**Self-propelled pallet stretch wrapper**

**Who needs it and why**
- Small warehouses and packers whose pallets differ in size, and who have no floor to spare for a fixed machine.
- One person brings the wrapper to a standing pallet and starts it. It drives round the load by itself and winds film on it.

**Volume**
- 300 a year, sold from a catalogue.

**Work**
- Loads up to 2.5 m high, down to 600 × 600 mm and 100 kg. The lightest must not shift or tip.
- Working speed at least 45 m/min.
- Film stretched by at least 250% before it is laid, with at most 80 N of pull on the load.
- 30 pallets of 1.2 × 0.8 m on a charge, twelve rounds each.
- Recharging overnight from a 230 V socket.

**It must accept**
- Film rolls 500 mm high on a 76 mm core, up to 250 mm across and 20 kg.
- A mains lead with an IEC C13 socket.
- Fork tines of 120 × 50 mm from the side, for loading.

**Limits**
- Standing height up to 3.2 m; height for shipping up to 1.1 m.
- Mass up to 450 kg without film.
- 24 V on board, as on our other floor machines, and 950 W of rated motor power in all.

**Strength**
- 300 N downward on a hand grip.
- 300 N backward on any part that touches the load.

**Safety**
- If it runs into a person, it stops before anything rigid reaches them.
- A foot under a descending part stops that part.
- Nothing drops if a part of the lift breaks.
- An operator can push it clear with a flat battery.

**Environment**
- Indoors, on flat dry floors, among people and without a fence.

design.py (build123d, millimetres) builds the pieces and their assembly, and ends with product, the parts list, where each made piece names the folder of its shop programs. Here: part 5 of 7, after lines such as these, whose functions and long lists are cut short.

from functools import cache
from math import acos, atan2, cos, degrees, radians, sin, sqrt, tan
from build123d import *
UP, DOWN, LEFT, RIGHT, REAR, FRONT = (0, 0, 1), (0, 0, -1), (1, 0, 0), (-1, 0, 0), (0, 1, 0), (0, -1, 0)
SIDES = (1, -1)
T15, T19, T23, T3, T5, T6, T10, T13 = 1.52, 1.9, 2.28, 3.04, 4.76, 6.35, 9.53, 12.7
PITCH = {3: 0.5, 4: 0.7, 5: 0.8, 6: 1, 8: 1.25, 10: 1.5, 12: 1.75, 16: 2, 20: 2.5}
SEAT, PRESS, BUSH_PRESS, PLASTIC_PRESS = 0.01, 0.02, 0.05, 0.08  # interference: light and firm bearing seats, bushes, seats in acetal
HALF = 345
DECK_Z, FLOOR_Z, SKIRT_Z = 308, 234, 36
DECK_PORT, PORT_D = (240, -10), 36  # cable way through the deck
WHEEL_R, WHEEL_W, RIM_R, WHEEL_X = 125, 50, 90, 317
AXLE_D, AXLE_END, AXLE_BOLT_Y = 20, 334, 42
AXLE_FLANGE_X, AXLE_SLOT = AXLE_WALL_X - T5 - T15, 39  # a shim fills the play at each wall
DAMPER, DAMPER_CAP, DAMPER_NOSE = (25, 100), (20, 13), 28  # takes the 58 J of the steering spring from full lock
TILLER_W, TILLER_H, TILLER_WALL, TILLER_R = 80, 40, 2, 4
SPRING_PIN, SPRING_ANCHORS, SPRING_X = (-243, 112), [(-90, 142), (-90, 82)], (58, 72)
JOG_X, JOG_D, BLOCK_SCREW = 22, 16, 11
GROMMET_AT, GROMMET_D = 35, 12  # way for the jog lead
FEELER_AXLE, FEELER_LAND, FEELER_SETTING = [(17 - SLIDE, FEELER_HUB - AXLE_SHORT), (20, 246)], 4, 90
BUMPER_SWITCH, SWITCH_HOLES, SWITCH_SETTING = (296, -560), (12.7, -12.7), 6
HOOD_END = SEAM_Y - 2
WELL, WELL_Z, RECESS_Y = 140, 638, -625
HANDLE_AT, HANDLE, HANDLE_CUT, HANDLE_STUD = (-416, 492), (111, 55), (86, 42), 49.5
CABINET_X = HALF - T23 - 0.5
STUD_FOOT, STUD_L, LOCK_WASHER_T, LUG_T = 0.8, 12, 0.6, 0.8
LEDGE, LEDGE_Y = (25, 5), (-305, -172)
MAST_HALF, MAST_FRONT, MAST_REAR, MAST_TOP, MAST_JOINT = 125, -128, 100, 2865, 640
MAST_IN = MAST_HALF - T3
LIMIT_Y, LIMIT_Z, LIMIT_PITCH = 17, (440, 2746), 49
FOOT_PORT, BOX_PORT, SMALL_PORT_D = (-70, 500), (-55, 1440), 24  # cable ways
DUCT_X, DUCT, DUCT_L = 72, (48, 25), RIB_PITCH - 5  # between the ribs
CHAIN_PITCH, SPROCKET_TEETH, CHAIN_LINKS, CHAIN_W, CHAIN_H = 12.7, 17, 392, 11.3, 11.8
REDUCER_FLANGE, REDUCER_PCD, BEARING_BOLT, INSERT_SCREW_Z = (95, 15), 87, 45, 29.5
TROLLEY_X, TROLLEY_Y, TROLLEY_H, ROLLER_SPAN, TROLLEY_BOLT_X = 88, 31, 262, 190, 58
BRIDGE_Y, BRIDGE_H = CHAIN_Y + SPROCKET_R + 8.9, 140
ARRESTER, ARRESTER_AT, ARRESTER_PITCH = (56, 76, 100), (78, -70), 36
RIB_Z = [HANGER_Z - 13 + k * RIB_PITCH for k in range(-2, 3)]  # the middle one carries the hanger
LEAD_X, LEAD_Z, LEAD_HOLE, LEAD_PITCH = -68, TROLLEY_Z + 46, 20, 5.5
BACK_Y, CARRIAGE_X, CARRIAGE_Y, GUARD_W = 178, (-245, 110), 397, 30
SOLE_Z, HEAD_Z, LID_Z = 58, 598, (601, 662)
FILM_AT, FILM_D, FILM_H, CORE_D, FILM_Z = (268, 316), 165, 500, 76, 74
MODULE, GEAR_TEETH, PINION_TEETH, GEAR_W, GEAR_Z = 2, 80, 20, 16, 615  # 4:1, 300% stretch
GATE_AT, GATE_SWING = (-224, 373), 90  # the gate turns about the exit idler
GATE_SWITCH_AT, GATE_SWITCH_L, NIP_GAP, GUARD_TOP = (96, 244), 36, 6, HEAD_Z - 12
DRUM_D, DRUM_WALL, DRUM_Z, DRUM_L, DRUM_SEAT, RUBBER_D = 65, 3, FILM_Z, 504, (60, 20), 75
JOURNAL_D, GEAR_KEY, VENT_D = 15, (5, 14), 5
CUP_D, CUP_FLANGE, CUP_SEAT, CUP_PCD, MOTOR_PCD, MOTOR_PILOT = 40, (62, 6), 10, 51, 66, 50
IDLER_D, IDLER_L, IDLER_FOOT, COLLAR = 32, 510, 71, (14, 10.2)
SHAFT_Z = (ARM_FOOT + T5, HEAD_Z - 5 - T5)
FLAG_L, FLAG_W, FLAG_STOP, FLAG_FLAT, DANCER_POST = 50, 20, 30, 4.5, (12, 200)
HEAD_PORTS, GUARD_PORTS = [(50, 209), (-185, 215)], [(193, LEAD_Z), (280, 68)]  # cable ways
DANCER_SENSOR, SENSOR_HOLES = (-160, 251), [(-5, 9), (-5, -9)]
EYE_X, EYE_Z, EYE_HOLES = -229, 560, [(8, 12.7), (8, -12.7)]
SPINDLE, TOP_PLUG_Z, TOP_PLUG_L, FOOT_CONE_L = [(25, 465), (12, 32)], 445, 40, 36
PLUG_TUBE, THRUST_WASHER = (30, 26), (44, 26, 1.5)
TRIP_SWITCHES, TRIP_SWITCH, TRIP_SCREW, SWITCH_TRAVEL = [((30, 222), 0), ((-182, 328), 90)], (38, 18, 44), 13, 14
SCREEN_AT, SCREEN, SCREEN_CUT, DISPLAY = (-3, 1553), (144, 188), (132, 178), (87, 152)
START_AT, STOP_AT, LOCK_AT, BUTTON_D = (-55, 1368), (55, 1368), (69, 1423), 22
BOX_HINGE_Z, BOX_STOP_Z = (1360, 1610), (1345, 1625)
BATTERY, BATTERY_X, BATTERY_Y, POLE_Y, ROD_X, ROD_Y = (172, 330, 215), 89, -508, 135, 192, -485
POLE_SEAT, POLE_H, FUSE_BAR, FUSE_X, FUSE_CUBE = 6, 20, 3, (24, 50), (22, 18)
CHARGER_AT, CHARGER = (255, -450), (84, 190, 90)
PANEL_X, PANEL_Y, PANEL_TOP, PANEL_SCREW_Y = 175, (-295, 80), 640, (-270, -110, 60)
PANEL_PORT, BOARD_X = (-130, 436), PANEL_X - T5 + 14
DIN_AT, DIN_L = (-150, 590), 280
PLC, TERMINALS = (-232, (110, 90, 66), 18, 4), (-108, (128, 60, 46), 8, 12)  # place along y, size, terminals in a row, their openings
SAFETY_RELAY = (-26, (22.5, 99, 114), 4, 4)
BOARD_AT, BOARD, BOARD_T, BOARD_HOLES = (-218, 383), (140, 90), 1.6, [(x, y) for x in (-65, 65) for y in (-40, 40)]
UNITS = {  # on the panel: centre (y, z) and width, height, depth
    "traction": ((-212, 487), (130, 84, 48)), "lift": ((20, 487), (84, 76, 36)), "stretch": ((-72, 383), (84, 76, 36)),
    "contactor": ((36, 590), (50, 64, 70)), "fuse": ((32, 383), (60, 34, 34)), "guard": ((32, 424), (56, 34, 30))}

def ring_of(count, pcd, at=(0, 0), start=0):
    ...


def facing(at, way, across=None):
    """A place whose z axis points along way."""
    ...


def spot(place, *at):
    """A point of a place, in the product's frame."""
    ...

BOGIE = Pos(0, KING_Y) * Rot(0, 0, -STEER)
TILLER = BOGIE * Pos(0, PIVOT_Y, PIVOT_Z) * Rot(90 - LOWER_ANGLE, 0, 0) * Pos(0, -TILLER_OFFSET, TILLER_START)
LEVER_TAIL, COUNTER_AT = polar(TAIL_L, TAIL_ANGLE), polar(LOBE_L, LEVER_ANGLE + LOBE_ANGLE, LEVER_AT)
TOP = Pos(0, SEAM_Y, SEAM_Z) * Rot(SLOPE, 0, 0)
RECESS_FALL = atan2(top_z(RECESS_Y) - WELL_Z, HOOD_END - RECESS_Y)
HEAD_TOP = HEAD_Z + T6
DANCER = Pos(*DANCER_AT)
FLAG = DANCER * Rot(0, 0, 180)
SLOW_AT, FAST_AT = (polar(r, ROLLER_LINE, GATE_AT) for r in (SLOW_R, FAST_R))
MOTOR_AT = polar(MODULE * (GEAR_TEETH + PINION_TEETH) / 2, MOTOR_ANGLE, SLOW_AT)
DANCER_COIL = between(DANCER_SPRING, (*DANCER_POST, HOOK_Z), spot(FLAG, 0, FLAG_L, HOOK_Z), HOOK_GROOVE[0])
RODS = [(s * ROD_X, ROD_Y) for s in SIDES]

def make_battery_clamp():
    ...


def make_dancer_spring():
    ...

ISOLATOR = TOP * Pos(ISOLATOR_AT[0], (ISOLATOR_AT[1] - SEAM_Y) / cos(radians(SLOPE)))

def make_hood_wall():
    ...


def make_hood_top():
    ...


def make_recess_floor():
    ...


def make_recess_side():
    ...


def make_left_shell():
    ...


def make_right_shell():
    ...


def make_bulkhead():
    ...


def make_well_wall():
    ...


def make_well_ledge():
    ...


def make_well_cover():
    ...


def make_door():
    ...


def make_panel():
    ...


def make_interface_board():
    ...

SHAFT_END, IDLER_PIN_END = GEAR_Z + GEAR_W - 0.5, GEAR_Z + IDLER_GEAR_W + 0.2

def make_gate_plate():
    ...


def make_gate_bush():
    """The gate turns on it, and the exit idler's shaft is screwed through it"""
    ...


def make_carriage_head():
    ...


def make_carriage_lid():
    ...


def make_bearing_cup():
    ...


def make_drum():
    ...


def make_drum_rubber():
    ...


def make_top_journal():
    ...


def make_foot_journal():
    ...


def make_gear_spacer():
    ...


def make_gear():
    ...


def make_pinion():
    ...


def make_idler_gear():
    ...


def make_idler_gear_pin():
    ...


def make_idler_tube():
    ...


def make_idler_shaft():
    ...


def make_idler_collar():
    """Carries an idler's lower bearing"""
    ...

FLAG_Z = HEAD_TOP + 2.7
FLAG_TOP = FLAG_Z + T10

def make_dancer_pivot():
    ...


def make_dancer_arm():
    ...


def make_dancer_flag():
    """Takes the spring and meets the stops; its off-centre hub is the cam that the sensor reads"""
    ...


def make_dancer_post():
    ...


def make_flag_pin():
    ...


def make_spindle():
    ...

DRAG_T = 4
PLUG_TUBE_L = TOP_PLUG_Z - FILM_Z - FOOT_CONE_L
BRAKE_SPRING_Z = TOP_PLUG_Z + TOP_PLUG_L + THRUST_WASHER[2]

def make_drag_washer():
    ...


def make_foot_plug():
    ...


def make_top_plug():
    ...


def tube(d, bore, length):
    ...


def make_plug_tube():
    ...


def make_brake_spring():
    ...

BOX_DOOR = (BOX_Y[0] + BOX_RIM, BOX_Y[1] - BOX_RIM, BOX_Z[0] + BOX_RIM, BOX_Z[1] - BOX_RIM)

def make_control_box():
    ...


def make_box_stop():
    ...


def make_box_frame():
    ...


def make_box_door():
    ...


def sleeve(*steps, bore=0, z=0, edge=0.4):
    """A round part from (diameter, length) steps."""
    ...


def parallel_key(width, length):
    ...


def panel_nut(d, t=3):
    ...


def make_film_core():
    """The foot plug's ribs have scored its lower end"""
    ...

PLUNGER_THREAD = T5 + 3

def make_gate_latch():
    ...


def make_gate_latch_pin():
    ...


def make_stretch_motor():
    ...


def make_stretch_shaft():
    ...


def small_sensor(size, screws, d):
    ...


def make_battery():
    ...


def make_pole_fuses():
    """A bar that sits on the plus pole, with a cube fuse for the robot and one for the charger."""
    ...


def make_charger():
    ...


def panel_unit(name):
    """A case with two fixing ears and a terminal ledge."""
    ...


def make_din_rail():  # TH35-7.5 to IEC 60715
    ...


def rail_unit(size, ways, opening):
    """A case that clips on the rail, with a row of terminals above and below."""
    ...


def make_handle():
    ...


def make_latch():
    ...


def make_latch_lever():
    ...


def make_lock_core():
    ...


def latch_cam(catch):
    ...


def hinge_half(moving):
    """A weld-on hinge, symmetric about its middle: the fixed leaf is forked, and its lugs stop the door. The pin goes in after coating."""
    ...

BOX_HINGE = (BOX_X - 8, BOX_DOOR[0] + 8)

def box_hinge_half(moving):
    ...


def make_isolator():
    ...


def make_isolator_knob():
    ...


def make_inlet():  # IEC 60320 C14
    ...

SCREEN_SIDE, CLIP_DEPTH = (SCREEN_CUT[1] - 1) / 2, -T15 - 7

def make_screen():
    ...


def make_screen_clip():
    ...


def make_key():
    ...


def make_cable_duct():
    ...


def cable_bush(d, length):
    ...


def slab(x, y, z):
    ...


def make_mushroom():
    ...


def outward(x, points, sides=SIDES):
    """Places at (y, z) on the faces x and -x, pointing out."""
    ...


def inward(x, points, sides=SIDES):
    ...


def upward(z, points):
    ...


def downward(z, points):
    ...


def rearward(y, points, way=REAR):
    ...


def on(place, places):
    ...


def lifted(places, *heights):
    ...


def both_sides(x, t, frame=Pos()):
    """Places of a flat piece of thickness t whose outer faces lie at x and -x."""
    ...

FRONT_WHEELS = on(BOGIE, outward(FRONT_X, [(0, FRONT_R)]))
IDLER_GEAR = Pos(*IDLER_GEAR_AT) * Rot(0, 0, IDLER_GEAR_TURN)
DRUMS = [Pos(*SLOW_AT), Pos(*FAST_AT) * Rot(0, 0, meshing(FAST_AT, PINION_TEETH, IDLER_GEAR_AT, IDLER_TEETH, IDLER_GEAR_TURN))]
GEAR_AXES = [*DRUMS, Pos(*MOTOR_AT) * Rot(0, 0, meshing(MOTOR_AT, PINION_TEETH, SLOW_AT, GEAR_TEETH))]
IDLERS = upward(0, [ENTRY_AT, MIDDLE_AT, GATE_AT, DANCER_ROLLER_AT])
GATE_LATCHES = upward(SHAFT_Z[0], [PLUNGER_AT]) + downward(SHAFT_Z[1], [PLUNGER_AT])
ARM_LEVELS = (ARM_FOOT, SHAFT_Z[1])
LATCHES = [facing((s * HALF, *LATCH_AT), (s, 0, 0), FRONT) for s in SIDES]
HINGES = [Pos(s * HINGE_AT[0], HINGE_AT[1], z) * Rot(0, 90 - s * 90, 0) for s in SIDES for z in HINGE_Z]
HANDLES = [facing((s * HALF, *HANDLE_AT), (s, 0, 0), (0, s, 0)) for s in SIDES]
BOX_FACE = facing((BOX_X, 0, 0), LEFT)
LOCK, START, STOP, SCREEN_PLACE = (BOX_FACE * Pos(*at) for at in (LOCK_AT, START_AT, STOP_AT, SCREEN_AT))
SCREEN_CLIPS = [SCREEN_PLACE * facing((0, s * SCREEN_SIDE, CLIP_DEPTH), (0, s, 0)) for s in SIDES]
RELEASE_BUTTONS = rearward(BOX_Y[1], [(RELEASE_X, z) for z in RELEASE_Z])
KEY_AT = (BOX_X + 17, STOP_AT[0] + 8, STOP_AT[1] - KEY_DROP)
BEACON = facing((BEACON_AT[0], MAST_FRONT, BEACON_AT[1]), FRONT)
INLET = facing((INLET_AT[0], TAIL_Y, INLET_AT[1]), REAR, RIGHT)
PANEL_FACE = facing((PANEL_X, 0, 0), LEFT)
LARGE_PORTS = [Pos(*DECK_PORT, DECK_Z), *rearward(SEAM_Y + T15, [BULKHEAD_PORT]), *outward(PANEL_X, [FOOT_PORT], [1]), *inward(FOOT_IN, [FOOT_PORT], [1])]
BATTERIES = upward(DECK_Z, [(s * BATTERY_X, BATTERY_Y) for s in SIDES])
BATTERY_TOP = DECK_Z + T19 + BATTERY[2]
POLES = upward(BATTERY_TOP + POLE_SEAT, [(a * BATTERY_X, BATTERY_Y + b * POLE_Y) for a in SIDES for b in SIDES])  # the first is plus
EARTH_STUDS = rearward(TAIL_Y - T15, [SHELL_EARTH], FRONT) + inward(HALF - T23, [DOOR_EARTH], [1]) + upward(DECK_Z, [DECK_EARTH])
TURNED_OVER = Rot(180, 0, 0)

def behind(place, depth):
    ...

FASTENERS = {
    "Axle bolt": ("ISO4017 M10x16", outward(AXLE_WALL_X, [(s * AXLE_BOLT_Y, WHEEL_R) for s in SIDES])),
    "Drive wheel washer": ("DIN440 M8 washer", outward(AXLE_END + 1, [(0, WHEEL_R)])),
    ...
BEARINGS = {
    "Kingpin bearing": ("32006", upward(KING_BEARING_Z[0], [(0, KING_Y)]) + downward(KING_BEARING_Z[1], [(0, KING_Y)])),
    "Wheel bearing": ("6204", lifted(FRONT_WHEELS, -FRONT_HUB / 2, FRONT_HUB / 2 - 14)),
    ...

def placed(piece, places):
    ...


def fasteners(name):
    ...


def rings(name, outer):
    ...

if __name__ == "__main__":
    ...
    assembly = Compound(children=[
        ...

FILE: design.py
        *placed(make_gate_plate(), [Pos(0, 0, z) for z in ARM_LEVELS]),  # Gate plate
        *placed(make_gate_bush(), upward(SOLE_Z, [GATE_AT]) + downward(HEAD_Z, [GATE_AT])),  # Gate bush
        *placed(make_gate_latch(), GATE_LATCHES),  # Gate latch
        *placed(make_gate_latch_pin(), GATE_LATCHES),  # Gate latch pin
        Pos(*GATE_SWITCH_AT, SHAFT_Z[1] + T5) * sleeve((5, 4.5), (12, 3), z=-4.5),  # Gate magnet-1
        Pos(*GATE_SWITCH_AT, HEAD_Z) * sleeve((12, GATE_SWITCH_L)),  # Gate switch-1
        Pos(*GATE_SWITCH_AT, HEAD_TOP) * panel_nut(12),  # Gate switch nut-1
        Pos(0, 0, HEAD_Z) * make_carriage_head(),  # Carriage head-1
        Pos(0, 0, LID_Z[1]) * Rot(0, 180, 0) * make_carriage_lid(),  # Carriage lid-1
        *placed(make_bearing_cup(), [Pos(*at, SOLE_Z) * Rot(0, 180, 0) for at in (SLOW_AT, FAST_AT)] + upward(HEAD_Z, [SLOW_AT, FAST_AT])),  # Bearing cup
        *placed(make_drum(), lifted(DRUMS, DRUM_Z)),  # Drum
        *placed(make_drum_rubber(), lifted(DRUMS, DRUM_Z)),  # Drum rubber
        *placed(make_top_journal(), lifted(DRUMS, DRUM_Z + DRUM_L)),  # Top journal
        *placed(make_foot_journal(), [p * TURNED_OVER for p in lifted(DRUMS, DRUM_Z)]),  # Foot journal
        *placed(make_gear_spacer(), lifted(DRUMS, HEAD_Z + 9)),  # Gear spacer
        GEAR_AXES[0] * Pos(0, 0, GEAR_Z) * make_gear(),  # Gear-1
        *placed(make_pinion(), lifted(GEAR_AXES[1:], GEAR_Z)),  # Pinion
        IDLER_GEAR * Pos(0, 0, GEAR_Z) * make_idler_gear(),  # Idler gear-1
        IDLER_GEAR * make_idler_gear_pin(),  # Idler gear pin-1
        *placed(parallel_key(*GEAR_KEY), [p * Pos(JOURNAL_D / 2 - 3, 0, SHAFT_END - GEAR_W / 2) for p in GEAR_AXES]),  # Gear key
        Pos(*MOTOR_AT, HEAD_Z) * make_stretch_motor(),  # Stretch motor-1
        GEAR_AXES[2] * Pos(0, 0, HEAD_Z) * make_stretch_shaft(),  # Stretch shaft-1
        *placed(make_idler_tube(), lifted(IDLERS, IDLER_FOOT)),  # Idler tube
        *placed(make_idler_shaft(), lifted(IDLERS, SHAFT_Z[0])),  # Idler shaft
        *placed(make_idler_collar(), lifted(IDLERS, SHAFT_Z[0])),  # Idler collar
        DANCER * make_dancer_pivot(),  # Dancer pivot-1
        *placed(make_dancer_arm(), lifted([DANCER], *ARM_LEVELS)),  # Dancer arm
        FLAG * Pos(0, 0, FLAG_Z) * make_dancer_flag(),  # Dancer flag-1
        FLAG * Pos(0, FLAG_L, FLAG_TOP) * make_flag_pin(),  # Flag pin-1
        Pos(*DANCER_POST, HEAD_TOP) * make_dancer_post(),  # Dancer post-1
        *placed(sleeve((16 + BUSH_PRESS, 6), (20, 2), bore=12, z=-6), lifted([DANCER], SOLE_Z, HEAD_TOP)),  # Dancer bush
        DANCER_COIL[0] * make_dancer_spring(),  # Dancer spring-1
        Pos(*DANCER_SENSOR, HEAD_TOP) * small_sensor((26, 28, 10), SENSOR_HOLES, 4),  # Dancer sensor-1
        facing((EYE_X, BACK_Y + T3, EYE_Z), REAR) * small_sensor((28, 32, 12), EYE_HOLES, 3),  # Photocell-1
        Pos(*FILM_AT, SOLE_Z) * make_spindle(),  # Spindle-1
        Pos(*FILM_AT, SOLE_Z) * make_drag_washer(),  # Drag washer-1
        Pos(*FILM_AT, SOLE_Z + DRAG_T) * make_foot_plug(),  # Foot plug-1
        Pos(*FILM_AT, TOP_PLUG_Z - PLUG_TUBE_L) * make_plug_tube(),  # Plug tube-1
        Pos(*FILM_AT, TOP_PLUG_Z) * make_top_plug(),  # Top plug-1
        Pos(*FILM_AT, TOP_PLUG_Z + TOP_PLUG_L) * tube(*THRUST_WASHER),  # Thrust washer-1
        Pos(*FILM_AT, BRAKE_SPRING_Z) * make_brake_spring(),  # Brake spring-1
        Pos(*FILM_AT, FILM_Z) * make_film_core(),  # Film core-1
        Pos(*FILM_AT, FILM_Z + 2) * sleeve((FILM_D, FILM_H), bore=CORE_D + 12, edge=2),  # Film-1
        make_hood_wall(),  # Hood wall-1
        TOP * make_hood_top(),  # Hood top-1
        Pos(0, HOOD_END, WELL_Z) * Rot(-degrees(RECESS_FALL), 0, 0) * make_recess_floor(),  # Recess floor-1
        *placed(make_recess_side(), both_sides(WELL + T15, T15)),  # Recess side
        *placed(make_handle(), HANDLES),  # Handle
        make_left_shell(),  # Left shell-1
        make_right_shell(),  # Right shell-1
        make_bulkhead(),  # Bulkhead-1
        *placed(make_well_wall(), both_sides(WELL + T15, T15)),  # Well wall
        *placed(make_well_ledge(), [facing((s * WELL, sum(LEDGE_Y) / 2, WELL_Z - T15), (0, -s, 0), (-s, 0, 0)) for s in SIDES]),  # Well ledge
        Pos(0, 0, WELL_Z - T15) * make_well_cover(),  # Well cover-1
        *placed(make_door(), both_sides(HALF, T23)),  # Door
        *placed(hinge_half(False), HINGES),  # Hinge
        *placed(hinge_half(True), HINGES),  # Hinge leaf
        *placed(sleeve((5 + PRESS, 32), z=-16), HINGES),  # Hinge pin
        *placed(make_latch(), LATCHES),  # Latch
        *placed(make_latch_lever(), LATCHES),  # Latch lever

        *placed(latch_cam(HALF - CABINET_X + T15), LATCHES),  # Latch cam
        *placed(panel_nut(BUTTON_D), [*[behind(p, T23) for p in LATCHES], *[behind(p, T15) for p in (LOCK, START, STOP)], behind(BEACON, T3)]),  # Panel nut
        ISOLATOR * make_isolator(),  # Isolator-1
        ISOLATOR * make_isolator_knob(),  # Isolator knob-1
        INLET * make_inlet(),  # Mains inlet-1
        facing((MAST_HALF, 0, 0), LEFT) * make_control_box(),  # Control box-1
        BOX_FACE * make_box_frame(),  # Box frame-1
        *placed(make_box_stop(), on(BOX_FACE, upward(-T15, [(BOX_DOOR[1], z) for z in BOX_STOP_Z]))),  # Box stop
        BOX_FACE * make_box_door(),  # Box door-1
        *placed(box_hinge_half(False), lifted([Pos(*BOX_HINGE)], *BOX_HINGE_Z)),  # Box hinge
        *placed(box_hinge_half(True), lifted([Pos(*BOX_HINGE)], *BOX_HINGE_Z)),  # Box hinge leaf
        LOCK * sleeve((BUTTON_D, 9), (28, 4), bore=10.1, z=-9),  # Lock-1
        LOCK * make_lock_core(),  # Lock core-1
        LOCK * latch_cam(T15),  # Lock cam-1
        SCREEN_PLACE * make_screen(),  # Screen-1
        SCREEN_PLACE * Pos(0, 0, 4) * slab(*DISPLAY, 1),  # Screen glass-1
        *placed(make_screen_clip(), SCREEN_CLIPS),  # Screen clip
        START * sleeve((BUTTON_D, 42), (29, 10), z=-42),  # Start button-1
        START * sleeve((23, 2), z=10),  # Start cap-1
        STOP * sleeve((BUTTON_D, 42), (29, 14), z=-42),  # Stop button-1
        STOP * make_mushroom(),  # Stop mushroom-1
        *placed(sleeve((BUTTON_D, 42), (29, 2.5), (20, 1), z=-42), RELEASE_BUTTONS),  # Release button
        *placed(panel_nut(BUTTON_D), [behind(p, T15) for p in RELEASE_BUTTONS]),  # Release nut
        Pos(*KEY_AT) * make_key(),  # Key-1
        *placed(make_cable_duct(), lifted([Pos(DUCT_X, MAST_FRONT + T3, T3 + 1)], *RIB_Z[:-1])),  # Cable duct
        *placed(cable_bush(PORT_D, 10), LARGE_PORTS),  # Cable bush
        *placed(cable_bush(SMALL_PORT_D, 6), outward(PANEL_X, [PANEL_PORT], [1]) + inward(MAST_IN, [BOX_PORT], [1])),  # Small cable bush
        TILLER * facing((0, TILLER_H / 2, GROMMET_AT), REAR) * cable_bush(GROMMET_D, 5),  # Tiller cable bush-1
        *placed(cable_bush(GROMMET_D, 8), upward(HEAD_TOP, HEAD_PORTS) + outward(FAST_AT[0] + T3 / 2, GUARD_PORTS, [1])),  # Head cable bush
        *placed(cable_bush(LEAD_HOLE, 10), rearward(BRIDGE_Y + T6, [(LEAD_X, LEAD_Z)]) + rearward(BACK_Y + T3, [(-TROLLEY_BOLT_X, LEAD_Z)])),  # Trolley cable bush
        make_panel(),  # Panel-1
        PANEL_FACE * Pos(*DIN_AT) * make_din_rail(),  # Mounting rail-1
        PANEL_FACE * Pos(PLC[0], DIN_AT[1]) * rail_unit(*PLC[1:]),  # PLC-1
        PANEL_FACE * Pos(TERMINALS[0], DIN_AT[1]) * rail_unit(*TERMINALS[1:]),  # Terminals-1
        PANEL_FACE * Pos(SAFETY_RELAY[0], DIN_AT[1]) * rail_unit(*SAFETY_RELAY[1:]),  # Safety relay-1
        PANEL_FACE * Pos(*UNITS["traction"][0]) * panel_unit("traction"),  # Traction drive-1
        *placed(panel_unit("lift"), [PANEL_FACE * Pos(*UNITS[name][0]) for name in ("lift", "stretch")]),  # Motor drive
        PANEL_FACE * Pos(*UNITS["contactor"][0]) * panel_unit("contactor"),  # Contactor-1
        PANEL_FACE * Pos(*UNITS["fuse"][0]) * panel_unit("fuse"),  # Main fuse-1
        PANEL_FACE * Pos(*UNITS["guard"][0]) * panel_unit("guard"),  # Battery guard-1
        facing((BOARD_X, *BOARD_AT), LEFT) * make_interface_board(),  # Interface board-1
        *placed(make_battery(), lifted(BATTERIES, T19)),  # Battery
        POLES[0] * make_pole_fuses(),  # Pole fuses-1
        *placed(sleeve((6.5, STUD_FOOT), (5, STUD_L - STUD_FOOT), edge=0.2), EARTH_STUDS),  # Earth stud
        *placed(sleeve((10, LUG_T), bore=5.3, z=STUD_FOOT, edge=0.1), EARTH_STUDS),  # Earth lug
        *placed(sleeve((10, LOCK_WASHER_T), bore=5.3, z=STUD_FOOT + LUG_T, edge=0.1), EARTH_STUDS),  # Earth lock washer
        Pos(0, ROD_Y, BATTERY_TOP) * make_battery_clamp(),  # Battery clamp-1
        Pos(*CHARGER_AT, DECK_Z) * make_charger(),  # Charger-1
        *rings("Kingpin bearing", False),  # Kingpin bearing inner
        *rings("Kingpin bearing", True),  # Kingpin bearing outer
        *rings("Wheel bearing", False),  # Wheel bearing inner
        *rings("Wheel bearing", True),  # Wheel bearing outer
        *rings("Feeler bearing", False),  # Feeler bearing inner
        *rings("Feeler bearing", True),  # Feeler bearing outer
        *rings("Roller bearing", False),  # Roller bearing inner
        *rings("Roller bearing", True),  # Roller bearing outer
        *rings("Drum bearing", False),  # Drum bearing inner
        *rings("Drum bearing", True),  # Drum bearing outer
        *rings("Idler bearing", False),  # Idler bearing inner
        *rings("Idler bearing", True),  # Idler bearing outer
        *rings("Gear bearing", False),  # Gear bearing inner
        *rings("Gear bearing", True),  # Gear bearing outer
        *fasteners("Axle bolt"),  # Axle bolt
        *fasteners("Drive wheel washer"),  # Drive wheel washer
        *fasteners("Drive wheel screw"),  # Drive wheel screw
        *fasteners("Housing screw"),  # Housing screw
        *fasteners("Kingpin washer"),  # Kingpin washer
        *fasteners("Kingpin nut"),  # Kingpin nut
        *fasteners("Hub washer"),  # Hub washer
        *fasteners("Hub screw"),  # Hub screw
        *fasteners("Arm bolt"),  # Arm bolt
        *fasteners("Arm nut"),  # Arm nut
        *fasteners("Feeler washer"),  # Feeler washer
        *fasteners("Feeler nut"),  # Feeler nut
        *fasteners("Feeler set screw"),  # Feeler set screw
        *fasteners("Pivot set screw"),  # Pivot set screw
        *fasteners("Spring pin"),  # Spring pin
        *fasteners("Spring pin nut"),  # Spring pin nut
        *fasteners("Upper anchor"),  # Upper anchor
        *fasteners("Lower anchor"),  # Lower anchor
        *fasteners("Anchor nut"),  # Anchor nut
        *fasteners("Block screw"),  # Block screw
        *fasteners("Catch screw"),  # Catch screw
        *fasteners("Lever washer"),  # Lever washer
        *fasteners("Lever screw"),  # Lever screw
        *fasteners("Lever pin"),  # Lever pin
        *fasteners("Lever pin nut"),  # Lever pin nut
        *fasteners("Draw screw"),  # Draw screw
        *fasteners("Draw nut"),  # Draw nut
        *fasteners("Pocket screw"),  # Pocket screw
        *fasteners("Bumper screw"),  # Bumper screw
        *fasteners("Bumper pivot screw"),  # Bumper pivot screw
        *fasteners("Switch screw"),  # Switch screw
        *fasteners("Mast bolt"),  # Mast bolt
        *fasteners("Hinge bolt"),  # Hinge bolt
        *fasteners("Rail screw"),  # Rail screw
        *fasteners("Foot rail screw"),  # Foot rail screw
        *fasteners("Cap screw"),  # Cap screw
        *fasteners("Mast cover screw"),  # Mast cover screw
        *fasteners("Cover foot screw"),  # Cover foot screw
        *fasteners("Hatch screw"),  # Hatch screw
        *fasteners("Lower limit screw"),  # Lower limit screw
        *fasteners("Upper limit screw"),  # Upper limit screw
        *fasteners("Lift shaft washer"),  # Lift shaft washer
        *fasteners("Lift shaft screw"),  # Lift shaft screw
        *fasteners("Insert set screw"),  # Insert set screw
        *fasteners("Reducer bolt"),  # Reducer bolt
        *fasteners("Flange bearing screw"),  # Flange bearing screw
        *fasteners("Flange bearing nut"),  # Flange bearing nut
        *fasteners("Sprocket set screw"),  # Sprocket set screw
        *fasteners("Idler bolt"),  # Idler bolt
        *fasteners("Idler nut"),  # Idler nut
        *fasteners("Tension screw"),  # Tension screw
        *fasteners("Tension lock nut"),  # Tension lock nut
        *fasteners("Arrester screw"),  # Arrester screw
        *fasteners("Arrester bolt"),  # Arrester bolt
        *fasteners("Arrester nut"),  # Arrester nut
        *fasteners("Hanger screw"),  # Hanger screw
        *fasteners("Lead clamp screw"),  # Lead clamp screw
        *fasteners("Roller nut"),  # Roller nut
        *fasteners("Link screw"),  # Link screw
        *fasteners("Carriage bolt"),  # Carriage bolt
        *fasteners("Carriage nut"),  # Carriage nut
        *fasteners("Head screw"),  # Head screw
        *fasteners("Head nut"),  # Head nut
        *fasteners("Foot cup screw"),  # Foot cup screw
        *fasteners("Head cup screw"),  # Head cup screw
        *fasteners("Motor screw"),  # Motor screw
        *fasteners("Gear washer"),  # Gear washer
        *fasteners("Gear screw"),  # Gear screw
        *fasteners("Idler foot screw"),  # Idler foot screw
        *fasteners("Idler head screw"),  # Idler head screw
        *fasteners("Gate screw"),  # Gate screw
        *fasteners("Gate stop"),  # Gate stop
        *fasteners("Trip screw"),  # Trip screw
        *fasteners("Trip switch screw"),  # Trip switch screw
        *fasteners("Dancer screw"),  # Dancer screw
        *fasteners("Flag washer"),  # Flag washer
        *fasteners("Flag screw"),  # Flag screw
        *fasteners("Flag stop"),  # Flag stop
        *fasteners("Sensor screw"),  # Sensor screw
        *fasteners("Photocell screw"),  # Photocell screw
        *fasteners("Lid screw"),  # Lid screw
        *fasteners("Spindle bolt"),  # Spindle bolt
        *fasteners("Spindle washer"),  # Spindle washer
        *fasteners("Spindle nut"),  # Spindle nut
        *fasteners("Cabinet screw"),  # Cabinet screw
        *fasteners("Well screw"),  # Well screw
        *fasteners("Hood screw"),  # Hood screw
        *fasteners("Handle nut"),  # Handle nut
        *fasteners("Cam washer"),  # Cam washer
        *fasteners("Cam screw"),  # Cam screw
        *fasteners("Isolator screw"),  # Isolator screw
        *fasteners("Inlet screw"),  # Inlet screw
        *fasteners("Box nut"),  # Box nut
        *fasteners("Box screw"),  # Box screw
        *fasteners("Screen screw"),  # Screen screw
        *fasteners("Panel screw"),  # Panel screw
        *fasteners("Unit screw"),  # Unit screw
        *fasteners("Mounting rail screw"),  # Mounting rail screw
        *fasteners("Standoff"),  # Standoff
        *fasteners("Board screw"),  # Board screw
        *fasteners("Charger screw"),  # Charger screw
        *fasteners("Battery rod"),  # Battery rod
        *fasteners("Battery nut"),  # Battery nut
        *fasteners("Pole nut"),  # Pole nut
        *fasteners("Earth nut"),  # Earth nut
    ])

    GREY, RED = "#56646e paint", "#e2322a paint"
    S235, S355, DC01, C45 = "mild steel S235", "structural steel S355", "steel DC01", "steel C45"
    MADE = [
        (S235, GREY, "Deck, Floor, Left side, Right side, Nose band, Front web, Cross web, Rear plate, Axle wall, Deck rib, Cover tab, Bumper bracket, Damper bracket"),
        (S235, GREY, "Bogie top, Bogie side, Bogie tail, Bogie eye, Tiller boss, Tiller cheek, Stop bar, Lower tiller, Upper tiller, Grip, Spring lever, Lever hub"),
        (S235, GREY, "Inner arm, Arm crank, Outer arm, Arm block, Striker, Paddle, Pivot post, Paddle stop, Pocket cover"),
        (S235, GREY, "Mast foot, Left mast cheek, Right mast cheek, Rail guide, Mast, Mast rib, Hinge lug, Doubler, Loop hanger, Mast cap, Cover foot, Well ledge"),
        (S355, GREY, "Lever post, Stop post, Arm plate, Kingpin, Front axle, Kingpin housing"),
        (DC01, GREY, "Battery tray, Hatch, Left shell, Right shell, Bulkhead, Well wall, Well cover, Door, Control box, Box frame, Box stop, Box door"),
        ("aluminium 6063-T6", GREY, "Mast cover"),
        (DC01, RED, "Hood wall, Hood top, Recess floor, Recess side, Carriage lid"),
        (S235, RED, "Trolley plate, Trolley bridge, Arrester lug, Carriage back, Carriage head, Entry guard, Exit guard"),
        (S355, RED, "Carriage sole, Idler gear pin, Dancer post"),
        (DC01, "black paint", "Trip plate, Gate"),
        (S235, "black paint", "Gate plate"),
        (S235, "steel", "Rail, Foot rail"),
        (S235, "zinc steel", "Idler fork, Idler spacer, Drum, Dancer arm, Panel, Battery clamp, Gear spacer"),
        (DC01, "zinc steel", "Mast shim, Axle shim"),
        (S355, "zinc steel", "Top journal, Foot journal, Dancer pivot, Dancer flag, Flag pin, Trip pin"),
        (C45, "zinc steel", "Tiller pin, Roller pin, Idler shaft, Spindle, Draw bar"),
        (C45, "blackened steel", "Feeler axle, Lift shaft, Gear, Pinion, Idler gear"),
        ("aluminium 6061-T6", "aluminium", "Idler tube, Idler collar, Bearing cup, Wheel spacer, Feeler spacer, Plug tube"),
        ("stainless steel 304", "stainless steel", "Button plate, Button block"),
        ("phosphor bronze", "bronze", "Tiller bush"),
        ("brass C360", "brass", "Pivot bush, Gate bush"),
        ("acetal (POM)", "white plastic", "Trolley roller, Foot plug, Top plug"),
        ("PP", "#f4b800 plastic", "Bumper"),
        ("rubber NBR", "black rubber", "Stop sleeve, Drum rubber"),
        ("felt", "grey felt", "Drag washer"),
        ("spring steel", "blackened steel", "Steering spring, Tiller spring, Dancer spring, Brake spring"),
        ("FR4", "green plastic", "Interface board"),
    ]

    def thread(d, start, end, male=False, pitch=None):
        return {"male": male, "d": d, "pitch": pitch or PITCH[d], "from": list(start), "to": list(end)}

    def tapped(d, points, way, depth):
        return [thread(d, Vector(p), Vector(p) + Vector(way) * depth) for p in points]

    def barrel(d, length, pitch=1):
        return [thread(d, (0, 0, 0), (0, 0, -length), True, pitch)]

    def unit(what, finish, grams, material="mild steel S235", threads=(), **words):
        return {"bought": what, "finish": finish, "material": material, "grams": grams, **({"threads": list(threads)} if threads else {}), **words}

    ALU, BLACK, ZINC = "aluminium 6061-T6", "black plastic", "zinc steel"
    TRANSAXLE = "transaxle gear motor 24 V 400 W 30:1 with differential and spring-applied brake, 90 N m a wheel, with hand release and its switch"
    WORM = "worm gear motor 24 V 350 W 80:1, self-locking, size 40, hollow shaft 18, with spring-applied brake 2 N m"
    GEARMOTOR = "gear motor 24 V 200 W 7.5:1, 400 rpm"
    DRIVE_WHEEL, FRONT_WHEEL = "drive wheel 250 x 50, rubber on aluminium, keyed", "wheel 200 x 50, rubber on aluminium"
    FEELER_WHEEL = "turf wheel 13 x 5.00-6 on a steel rim"
    SHOCK_ABSORBER = "industrial shock absorber M25x1.5, stroke 25, 80 J, with return spring"
    PLUNGER_SWITCH = "plunger safety switch 24 V 3 A, two positively opening contacts, travel 14"
    INDEX_PLUNGER = "spring index plunger M12, pin 8, with rest position"
    pieces = {name: {"folder": name.lower().replace(" ", "_"), "material": material, "finish": finish} for material, finish, names in MADE for name in names.split(", ")}
    pieces |= {
        "Transaxle": unit(TRANSAXLE, "aluminium", 13500, ALU,
                          [t for s in SIDES for t in tapped(10, [(s * AXLE_FLANGE_X, a * AXLE_BOLT_Y, 0) for a in SIDES], (-s, 0, 0), 12)]),
        "Half shaft": unit(TRANSAXLE, "steel", 220, C45, tapped(8, [(0, 0, AXLE_END - WHEEL_X)], DOWN, 19)),
        "Brake lever": unit(TRANSAXLE, "#d81e1e paint", 120),
        "Axle key": unit("parallel key DIN 6885 6x6x32", "steel", 9, C45),
        "Drive wheel": unit(DRIVE_WHEEL, "aluminium", 1500, ALU), "Drive tyre": unit(DRIVE_WHEEL, "black rubber", 1400, "rubber NR"),
        "Front wheel": unit(FRONT_WHEEL, "aluminium", 900, ALU), "Front tyre": unit(FRONT_WHEEL, "black rubber", 900, "rubber NR"),
        "Feeler rim": unit(FEELER_WHEEL, "white paint", 1100), "Feeler tyre": unit(FEELER_WHEEL, "black rubber", 1700, "rubber NR"),
        "Bumper switch": unit("plunger limit switch 24 V 10 A, two normally closed contacts", BLACK, 45, "PBT-GF30", tapped(4, [(0, y, 0) for y in SWITCH_HOLES], UP, 12)),
        "Lever bush": unit("flanged bronze bush 16x20x20", "bronze", 20, "sintered bronze"),
        "Dancer bush": unit("flanged bronze bush 12x16x8", "bronze", 8, "sintered bronze"),
        "Jog button": unit("metal push button 16 mm 24 V 2 A", "stainless steel", 16, "stainless steel 304", barrel(JOG_D, 12)),
        "Jog nut": unit("panel nut M16x1", ZINC, 3, threads=[thread(JOG_D, (0, 0, 0), (0, 0, 3), pitch=1)]),
        "Rope": unit("wire rope sling 5 mm with thimbles and two clips", ZINC, 90),
        "Rope pin": unit("shoulder screw ISO 7379 10x10 M8", "blackened steel", 20, "alloy steel 42CrMo4", [thread(8, (0, 0, 0), (0, 0, -13), True)]),
        "Kingpin seal": unit("shaft seal DIN 3760 A 38x55x7", "black rubber", 14, "rubber NBR"),
        "Kingpin sleeve": unit("hardened inner ring IR 30x38x20", "steel", 66, "bearing steel 100Cr6"),
        "Grease nipple": unit("grease nipple DIN 71412 A M6x1", ZINC, 3, threads=barrel(6, 5.5)),
        "Roller shim": unit("shim ring DIN 988 10x16x1", "steel", 1),
        "Thrust washer": unit("PTFE-faced thrust washer 26x44x1.5", "bronze", 11),
        "Corner switch": unit("analogue inductive sensor M12 24 V, 0 to 10 V, range 6 mm", "chrome", 30, "brass C360", [thread(12, (0, 0, 0), (0, 0, 65), True, 1)]),
        "Corner nut": unit("panel nut M12x1", ZINC, 2, threads=[thread(12, (0, 0, 0), (0, 0, 3), pitch=1)]),
        "Damper": unit(SHOCK_ABSORBER, "blackened steel", 260, C45, [thread(DAMPER[0], (0, 0, 0), (0, 0, -DAMPER[1]), True, 1.5)]),
        "Damper rod": unit(SHOCK_ABSORBER, "steel", 50, C45),
        "Damper nut": unit("lock nut M25x1.5", ZINC, 15, threads=[thread(DAMPER[0], (0, 0, 0), (0, 0, 8), pitch=1.5)]),
        "Tiller catch": unit("magnetic catch 60 x 30 x 14 with floating poles, 300 N", ZINC, 150),
        "Arrester": unit("load arrester for 100 kg with 2.5 m of 4 mm wire rope", "black paint", 1300, ALU,
                         tapped(8, [(0, s * ARRESTER_PITCH / 2, 0) for s in SIDES], DOWN, 16)),
        "Arrester eye": unit("swaged eye terminal for 4 mm wire rope", "stainless steel", 18, "stainless steel 304"),
        "Energy chain": unit("energy chain 28 x 18 inside, radius 37 both ways, 1.3 m, with one end bracket", BLACK, 520, "PA6-GF30"),
        "Loop bracket": unit("end bracket for the energy chain", BLACK, 12, "PA6-GF30"), "Lead clamp": unit("flat cable clamp 28 x 5.5", ZINC, 7),
        "Trip switch": unit(PLUNGER_SWITCH, BLACK, 55, "PBT-GF30", tapped(4, [(s * TRIP_SCREW, 0, 0) for s in SIDES], UP, 10)),
        "Trip plunger": unit(PLUNGER_SWITCH, "stainless steel", 16, "stainless steel 304"),
        "Gate latch": unit(INDEX_PLUNGER, ZINC, 14, threads=barrel(12, PLUNGER_THREAD, PITCH[12])), "Gate latch pin": unit(INDEX_PLUNGER, BLACK, 20, "stainless steel 304"),
        "Gate switch": unit("coded magnetic safety sensor M12 24 V, two contacts", BLACK, 15, "PBT-GF30", [thread(12, (0, 0, 0), (0, 0, GATE_SWITCH_L), True, 1)]),
        "Gate switch nut": unit("panel nut M12x1", ZINC, 2, threads=[thread(12, (0, 0, 0), (0, 0, 3), pitch=1)]),
        "Gate magnet": unit("coded magnet 12 x 3 with M5 stud", ZINC, 3, threads=barrel(5, 4.5, PITCH[5])),
        "Beacon": unit("LED beacon with buzzer 24 V 2 W", "#701818 plastic", 60, "ABS", [*barrel(BUTTON_D, 14), thread(62, (0, 0, 12), (0, 0, 20), True, 1.5)]),
        "Beacon lens": unit("LED beacon with buzzer 24 V 2 W", "#e01818 plastic", 30, "PC", [thread(62, (0, 0, 12), (0, 0, 24), pitch=1.5)]),
        "Buffer": unit("rubber buffer 20x30, its M6 stud cut to 6", "black rubber", 20, "rubber NR", [thread(6, (0, 0, 0), (0, 0, -6), True)]),
        "Top buffer": unit("rubber buffer 20x15, its M6 stud cut to 6", "black rubber", 12, "rubber NR", [thread(6, (0, 0, 0), (0, 0, -6), True)]),
        "Limit switch": unit("inductive limit sensor 24 V PNP, range 8 mm, normally closed", "#e8a000 plastic", 70, "PBT-GF30",
                             tapped(5, [(0, s * LIMIT_PITCH / 2, 0) for s in SIDES], UP, 14)),
        "Lift motor": unit(WORM, "#2d4f8a paint", 7600, ALU, tapped(8, [(*at, 0) for at in ring_of(4, REDUCER_PCD, start=45)], UP, REDUCER_FLANGE[1])),
        "Lift output": unit(WORM, "steel", 350, C45),
        "Reducer key": unit("parallel key DIN 6885 6x6x40", "steel", 11, C45), "Sprocket key": unit("parallel key DIN 6885 6x6x25", "steel", 7, C45),
        "Gear key": unit("parallel key DIN 6885 5x5x14", "steel", 3, C45),
        "Sprocket": unit("sprocket 08B-1, 17 hardened teeth, bore 20 with keyway", "blackened steel", 450, C45, tapped(6, [(26, 0, 16)], RIGHT, 13.2)),
        "Flange bearing": unit("flange bearing UCFL204", "#2d4f8a paint", 380, "cast iron"),
        "Flange bearing ring": unit("flange bearing UCFL204", "steel", 80, "bearing steel 100Cr6", tapped(6, [(14.5, 0, INSERT_SCREW_Z)], RIGHT, 4.5)),
        "Chain": unit(f"roller chain 08B-1, {CHAIN_LINKS} links", "blackened steel", 3500, C45),
        "Chain link": unit("chain attachment link 08B-1 K2", "blackened steel", 20, C45),
        "Idler sprocket": unit("idler sprocket 08B-1, 17 teeth, with ball bearing", ZINC, 220, C45),
        "Idler sprocket ring": unit("idler sprocket 08B-1, 17 teeth, with ball bearing", "steel", 35, "bearing steel 100Cr6"),
        "Stretch motor": unit(GEARMOTOR, "black paint", 3800, ALU, tapped(5, [(*at, 0) for at in ring_of(4, MOTOR_PCD, start=45)], DOWN, 12)),
        "Stretch shaft": unit(GEARMOTOR, "steel", 110, C45, tapped(6, [(0, 0, SHAFT_END - HEAD_Z)], DOWN, 12)),
        "Dancer sensor": unit("analogue inductive sensor 24 V, 0 to 10 V over 10 mm", "#e8a000 plastic", 25, "PBT-GF30"),
        "Photocell": unit("diffuse photocell 24 V PNP, 1 m", BLACK, 20, "PBT-GF30"),
        "Film": unit("stretch film roll 500 mm on a 76 mm core", "white plastic", 7000, "LDPE", prop=True),
        "Film core": unit("stretch film roll 500 mm on a 76 mm core", "#a9784a paint", 550, "card", prop=True),
        "Handle": unit("recessed pull handle 110 x 55", "chrome", 90, "stainless steel 304",
                       [thread(4, (s * HANDLE_STUD, 0, 0), (s * HANDLE_STUD, 0, -9), True) for s in SIDES]),
        "Hinge": unit("weld-on hinge fork 10 x 32", GREY, 17), "Hinge leaf": unit("weld-on hinge leaf 10 x 15", GREY, 10),
        "Hinge pin": unit("dowel pin ISO 2338 5x32", "stainless steel", 5, "stainless steel 304"),
        "Box hinge": unit("concealed weld-on hinge 8 x 32", ZINC, 25), "Box hinge leaf": unit("concealed weld-on hinge 8 x 32", ZINC, 10),
        "Latch": unit("flush quarter-turn cabinet latch", "chrome", 70, "zinc", barrel(BUTTON_D, 9)),
        "Latch lever": unit("flush quarter-turn cabinet latch", "chrome", 30, "zinc", tapped(5, [(0, 0, -12)], UP, 10)),
        "Latch cam": unit("latch cam 43 mm, offset 5", ZINC, 22), "Lock cam": unit("latch cam 43 mm, offset 8", ZINC, 24),
        "Lock": unit("quarter-turn cam lock 22 mm", "chrome", 30, "zinc", barrel(BUTTON_D, 9)),
        "Lock core": unit("quarter-turn cam lock 22 mm", "chrome", 12, "zinc", tapped(5, [(0, 0, -12)], UP, 10)),
        "Panel nut": unit("panel nut M22x1", ZINC, 5, threads=[thread(BUTTON_D, (0, 0, 0), (0, 0, 3), pitch=1)]),
        "Isolator": unit("rotary isolator switch 100 A", "#f2d21a plastic", 210, "PA6-GF30 V0"),
        "Isolator knob": unit("rotary isolator switch 100 A", "#d81e1e plastic", 15, "PA6-GF30 V0"),
        "Mains inlet": unit("mains inlet IEC C14 with fuse 230 V 4 A and insulating boot", BLACK, 20, "PA6-GF30 V0"),
        "Screen": unit("touch screen 7 inch 24 V 6 W", "#2e3236 plastic", 520, "ABS",
                       [t for s in SIDES for t in tapped(3, [(0, s * SCREEN_SIDE, CLIP_DEPTH)], (0, -s, 0), 8)]),
        "Screen glass": unit("touch screen 7 inch 24 V 6 W", "#4a5258 plastic", 35, "glass"),
        "Screen clip": unit("panel fixing bracket for the touch screen", BLACK, 4, "PA6-GF30"), "Key": unit("cabinet key", "chrome", 8, "brass C360"),
        "Cable duct": unit("self-adhesive cable duct 48 x 25", "#8a9096 plastic", 82, "PVC"), "Cable bush": unit("cable bush 36", BLACK, 2, "PA6"),
        "Small cable bush": unit("cable bush 24", BLACK, 1, "PA6"), "Trolley cable bush": unit("cable bush 20", BLACK, 0.8, "PA6"),
        "Tiller cable bush": unit("cable bush 12", BLACK, 0.5, "PA6"), "Head cable bush": unit("cable bush 12", BLACK, 0.5, "PA6"),
        "Start button": unit("push button 22 mm 24 V 3 A, two contacts", "chrome", 45, "zinc", barrel(BUTTON_D, 14)),
        "Start cap": unit("push button 22 mm 24 V 3 A, two contacts", "#12a060 plastic", 2, "PC"),
        "Stop button": unit("emergency stop button 22 mm 24 V 3 A, two normally closed contacts", "chrome", 55, "zinc", barrel(BUTTON_D, 14)),
        "Stop mushroom": unit("emergency stop button 22 mm 24 V 3 A, two normally closed contacts", "#d81e1e plastic", 12, "PC"),
        "Release button": unit("flush hold-to-run push button 22 mm 24 V 2 A, three closing contacts and one positively opening", "#1e5ac8 plastic", 55, "PA6-GF30 V0",
                               barrel(BUTTON_D, 14)),
        "Release nut": unit("panel nut M22x1", ZINC, 5, threads=[thread(BUTTON_D, (0, 0, 0), (0, 0, 3), pitch=1)]),
        "Mounting rail": unit("DIN rail TH35 x 280", ZINC, 95),
        "PLC": unit("PLC 24 V 5 W, 14 inputs, 10 outputs in three groups, 4 analogue inputs, 4 analogue outputs, clips on a DIN rail", "#c9ccce plastic", 420, "PC-ABS V0"),
        "Terminals": unit("power distribution block, 8 ways with M6 studs for 16 mm2, 150 A, with fuses of 50, 40, 30 and 5 A, clips on a DIN rail", "#8a9096 plastic", 420,
                          "PA6 V0"),
        "Safety relay": unit("safety relay 24 V 2 W, two channels, monitored manual reset, force-guided contacts 6 A, clips on a DIN rail", "#f2d21a plastic", 190, "PC-ABS V0"),
        "Traction drive": unit("DC motor controller 24 V, current limit 30 A, with ramps and a speed limit under password", "black paint", 650, ALU),
        "Motor drive": unit("DC motor controller 24 V 40 A", "black paint", 300, ALU),
        "Contactor": unit("DC contactor 24 V 100 A with mirror contact and precharge resistor", BLACK, 380, "PA6-GF30 V0"),
        "Main fuse": unit("fuse holder with strip fuse 100 A", BLACK, 70, "PA6-GF30 V0"),
        "Battery guard": unit("low-voltage disconnect 24 V 10 A, off under 22 V after 30 s, on again at 25 V", BLACK, 70, "PC-ABS V0"),
        "Battery": unit("gel lead-acid battery 12 V 100 Ah", "#3a3d40 plastic", 31000, "ABS",
                        [thread(8, (0, s * POLE_Y, BATTERY[2] + POLE_SEAT), (0, s * POLE_Y, BATTERY[2] + POLE_H), True) for s in SIDES]),
        "Pole fuses": unit("battery terminal fuse block 24 V with cube fuses 125 A and 30 A", "#d81e1e plastic", 110, "PA6-GF30 V0"),
        "Earth stud": unit("weld stud ISO 13918 M5x12", "copper", 2, threads=[thread(5, (0, 0, STUD_FOOT), (0, 0, STUD_L), True)]),
        "Earth lug": unit("ring lug M5", ZINC, 0.4, "copper"), "Earth lock washer": unit("serrated lock washer DIN 6798 A 5.3", ZINC, 0.3, "spring steel"),
        "Charger": unit("battery charger 230 V to 24 V 10 A with travel interlock", "aluminium", 1900, ALU),
    }
    pieces["Feeler axle"]["threads"] = [thread(20, (0, 0, FEELER_AXLE[0][1] + FEELER_LAND), (0, 0, FEELER_AXLE[0][1] + FEELER_AXLE[1][1]), True)]
    pieces["Deck"]["threads"] = tapped(6, RODS, UP, T6)
    pieces["Bogie side"]["threads"] = tapped(8, [(0, *at) for at in SPRING_ANCHORS], LEFT, T6)
    pieces["Spring lever"]["threads"] = tapped(12, [LEVER_TAIL], UP, T10)
    pieces["Damper bracket"]["threads"] = [thread(DAMPER[0], (0, 0, 0), (0, 0, -T10), pitch=1.5)]
    pieces |= {name: {"bought": what, "finish": ZINC if "washer" in name or "nut" in name or name in ("Hatch screw", "Block screw") else "blackened steel"}
               for name, (what, _) in FASTENERS.items()}
    pieces |= {f"{name} {ring}": {"bought": f"BEARING {code}"} for name, (code, _) in BEARINGS.items() for ring in ("inner", "outer")}
    pieces |= {f"Kingpin bearing {ring}": unit("tapered roller bearing 32006", "steel", grams, "bearing steel 100Cr6") for ring, grams in (("inner", 55), ("outer", 120))}

    def c(names, *numbers):
        """Copies by name: those numbered, or all of a fastener's, or the first."""
        return [f"{name}-{k}" for name in names.split(", ") for k in numbers or range(1, len(FASTENERS[name][1]) + 1 if name in FASTENERS else 2)]

    def joined(how, piece, others):
        return [[piece, other, how] for other in others]

    def paired(how, these, those):
        return [[a, b, how] for a, b in zip(these, those)]

    def axis_of(place):
        return tuple(spot(place, 0, 0, 1) - place.position)

    def hinge(name, on_body, place, moves=None, **words):
        return {"name": name, "type": "hinge", "on": on_body, "moves": moves or name, "at": tuple(place.position), "axis": axis_of(place), **words}

    def put(copies, way, travel, **words):
        return {"put": copies, "from": way, "travel": travel, **words}

    def one_by_one(copies, way, travel):
        return [put([copy], way, travel) for copy in copies]

    def fit(names, *numbers, travel=None):
        """Fasteners go in along their own axes; those that come the same way share a step."""
        steps = []
        for name in names.split(", "):
            what, places = FASTENERS[name]
            ways = {}
            for k in numbers or range(1, len(places) + 1):
                ways.setdefault(tuple(round(v, 4) for v in axis_of(places[k - 1])), []).append(f"{name}-{k}")
            length = float((what.split()[1] + "x28").split("x")[1])
            steps += [put(copies, way, travel or length + 2) for way, copies in ways.items()]
        return steps

    def group(name, steps, way=None, travel=None, **words):
        return [{"group": name, "steps": steps}, {"put": ["@" + name], **({"from": way, "travel": travel} if way else {}), **words}]

    def first(*copies):
        return {"put": list(copies)}

    def bearing(name, k, way, travel):
        return put(c(f"{name} inner, {name} outer", k), way, travel)

    def flipped(way):
        return tuple(-v for v in way)

    ACROSS = [axis_of(p) for p in FRONT_WHEELS]
    OUT = [LEFT, RIGHT]
    AHEAD = axis_of(BOGIE * facing((0, 0, 0), FRONT))
    HAND, IDLER_NAMES = ("left", "right"), ("entry idler", "middle idler", "exit idler", "dancer roller")
    GATE_PINS, TRIP_NAMES = ("lower gate latch", "upper gate latch"), ("front trip switch", "rear trip switch")
    EARTH_POINT = "Earth stud, Earth lug, Earth lock washer, Earth nut"

    bodies = {
        "chassis": c("Deck"),
        **{f"{HAND[k - 1]} wheel": c("Half shaft, Axle key, Drive wheel, Drive tyre, Drive wheel washer, Drive wheel screw", k) for k in (1, 2)},
        "bogie": c("Kingpin, Kingpin washer, Kingpin nut, Bogie top, Bogie tail, Front axle, Tiller boss, Tiller pin, Pivot set screw, Arm plate, Arm bolt, Arm nut, "
                   "Inner arm, Arm crank, Outer arm, Arm block, Feeler set screw, Upper anchor, Lower anchor, Anchor nut, Rope pin, Bogie eye, Tiller catch, Catch screw, "
                   "Kingpin sleeve, Striker")
                 + c("Bogie side, Kingpin bearing inner, Wheel spacer, Hub washer, Hub screw", 1, 2) + c("Wheel bearing inner, Tiller spring", 1, 2, 3, 4),
        "feeler axle": c("Feeler axle, Feeler spacer, Feeler washer, Feeler nut", 1) + c("Feeler bearing inner", 1, 2) + c("Hub washer, Hub screw", 3),
        "feeler nut": c("Feeler washer, Feeler nut", 2),
        **{f"{HAND[k - 1]} front wheel": c("Front wheel, Front tyre", k) + c("Wheel bearing outer", 2 * k - 1, 2 * k) for k in (1, 2)},
        "feeler": c("Feeler rim, Feeler tyre") + c("Feeler bearing outer", 1, 2),
        "tiller": c("Lower tiller, Upper tiller, Stop bar, Button plate, Button block, Block screw, Spring pin, Spring pin nut, Tiller cable bush")
                  + c("Tiller cheek, Tiller bush, Grip, Jog button, Jog nut", 1, 2),
        "rope": c("Rope"),
        "damper": c("Damper rod"),
        "brake lever": c("Brake lever"),
        "spring lever": c("Spring lever, Lever hub, Lever pin, Lever pin nut") + c("Lever bush", 1, 2) + c("Rope pin", 2),
        "lift shaft": c("Lift shaft, Lift output, Reducer key, Sprocket key, Sprocket, Sprocket set screw, Flange bearing ring, Insert set screw, "
                        "Lift shaft washer, Lift shaft screw"),
        "chain idler": c("Idler sprocket"),
        "carriage": c("Trolley bridge, Chain link, Link screw, Roller nut, Carriage bolt, Carriage nut, Carriage back, Carriage sole, Carriage head, Carriage lid, "
                      "Head screw, Head nut, Foot cup screw, Head cup screw, Stretch motor, Motor screw, Idler foot screw, Idler head screw, Flag stop, Dancer post, "
                      "Dancer sensor, Sensor screw, Photocell, Photocell screw, Lid screw, Spindle, Spindle bolt, Spindle washer, Spindle nut, Drag washer, "
                      "Dancer spring, Brake spring, Entry guard, Exit guard, Gate stop, Gate switch, Gate switch nut, Trip switch screw, Idler gear pin, "
                      "Arrester lug, Arrester eye, Arrester bolt, Arrester nut, Loop bracket, Lead clamp screw")
                    + c("Trolley plate, Trolley cable bush, Dancer bush, Gate bush, Trip switch, Lead clamp, Gear bearing inner", 1, 2) + c("Cover tab", 4, 5, 6)
                    + c("Loop hanger", 2) + c("Hanger screw", 3, 4) + c("Idler shaft, Idler collar", 3) + c("Idler bearing inner", 5, 6) + c("Gear washer, Gear screw", 4)
                    + c("Roller pin, Roller shim, Roller bearing inner, Bearing cup, Drum bearing outer, Head cable bush", 1, 2, 3, 4),
        "trip plate": c("Trip plate, Trip screw") + c("Trip pin", 1, 2, 3, 4),
        **{name: c("Trip plunger", k) for k, name in enumerate(TRIP_NAMES, 1)},
        "gate": c("Gate, Gate screw, Gate magnet") + c("Gate plate, Gate latch, Idler shaft, Idler collar", 1, 2) + c("Idler bearing inner", 1, 2, 3, 4),
        **{name: c("Gate latch pin", k) for k, name in enumerate(GATE_PINS, 1)},

        "idler gear": c("Idler gear") + c("Gear bearing outer", 1, 2),
        **{f"trolley roller {k}": c("Trolley roller, Roller bearing outer", k) for k in (1, 2, 3, 4)},
        **{name: c("Drum, Drum rubber, Top journal, Foot journal, Gear spacer, Gear key, Gear washer, Gear screw", k) + c("Drum bearing inner", 2 * k - 1, 2 * k)
                 + c(wheel) for k, name, wheel in ((1, "slow roller", "Gear"), (2, "fast roller", "Pinion"))},
        "stretch shaft": c("Stretch shaft") + c("Pinion", 2) + c("Gear key, Gear washer, Gear screw", 3),
        "dancer": c("Dancer pivot, Dancer flag, Dancer screw, Flag washer, Flag screw, Flag pin")
                  + c("Idler shaft, Idler collar", 4) + c("Dancer arm", 1, 2) + c("Idler bearing inner", 7, 8),
        **{name: c("Idler tube", k) + c("Idler bearing outer", 2 * k - 1, 2 * k) for k, name in enumerate(IDLER_NAMES, 1)},
        "film roll": c("Film, Film core, Foot plug, Plug tube, Top plug, Thrust washer"),
        **{f"{HAND[k - 1]} door": c("Door, Latch, Panel nut", k) + c("Hinge leaf", 2 * k - 1, 2 * k) + (c(EARTH_POINT, 2) if k == 1 else []) for k in (1, 2)},
        **{f"{HAND[k - 1]} latch": c("Latch lever, Latch cam, Cam washer, Cam screw", k) for k in (1, 2)},
        "box door": c("Box door, Lock, Screen, Screen glass, Screen screw, Start button, Start cap, Stop button, Stop mushroom, Key")
                    + c("Box hinge leaf, Screen clip", 1, 2) + c("Panel nut", 3, 4, 5),
        "box lock": c("Lock core, Lock cam") + c("Cam washer, Cam screw", 3),
    }

    joins = [  # MIG on plate and tube, TIG on the covers and the button plate, plug welds on the battery trays, stud welds for the earth
        *joined("weld", "Deck-1", c("Left side, Right side, Nose band, Front web, Rear plate, Mast foot, Left mast cheek, Right mast cheek")
                + c("Cross web, Cover tab", 1, 2, 3) + c("Axle wall, Deck rib, Battery tray, Stop post", 1, 2)),
        *joined("weld", "Floor-1", c("Left side, Right side, Nose band, Front web, Lever post, Damper bracket") + c("Cross web", 1, 2, 3) + c("Stop post", 1, 2)),
        *joined("weld", "Rear plate-1", c("Left side, Right side") + c("Axle wall, Deck rib", 1, 2)),
        *joined("weld", "Cross web-3", c("Axle wall, Deck rib", 1, 2)),
        *joined("weld", "Mast foot-1", c("Left mast cheek, Right mast cheek") + c("Rail guide", 1, 2)), ["Striker-1", "Inner arm-1", "weld"],
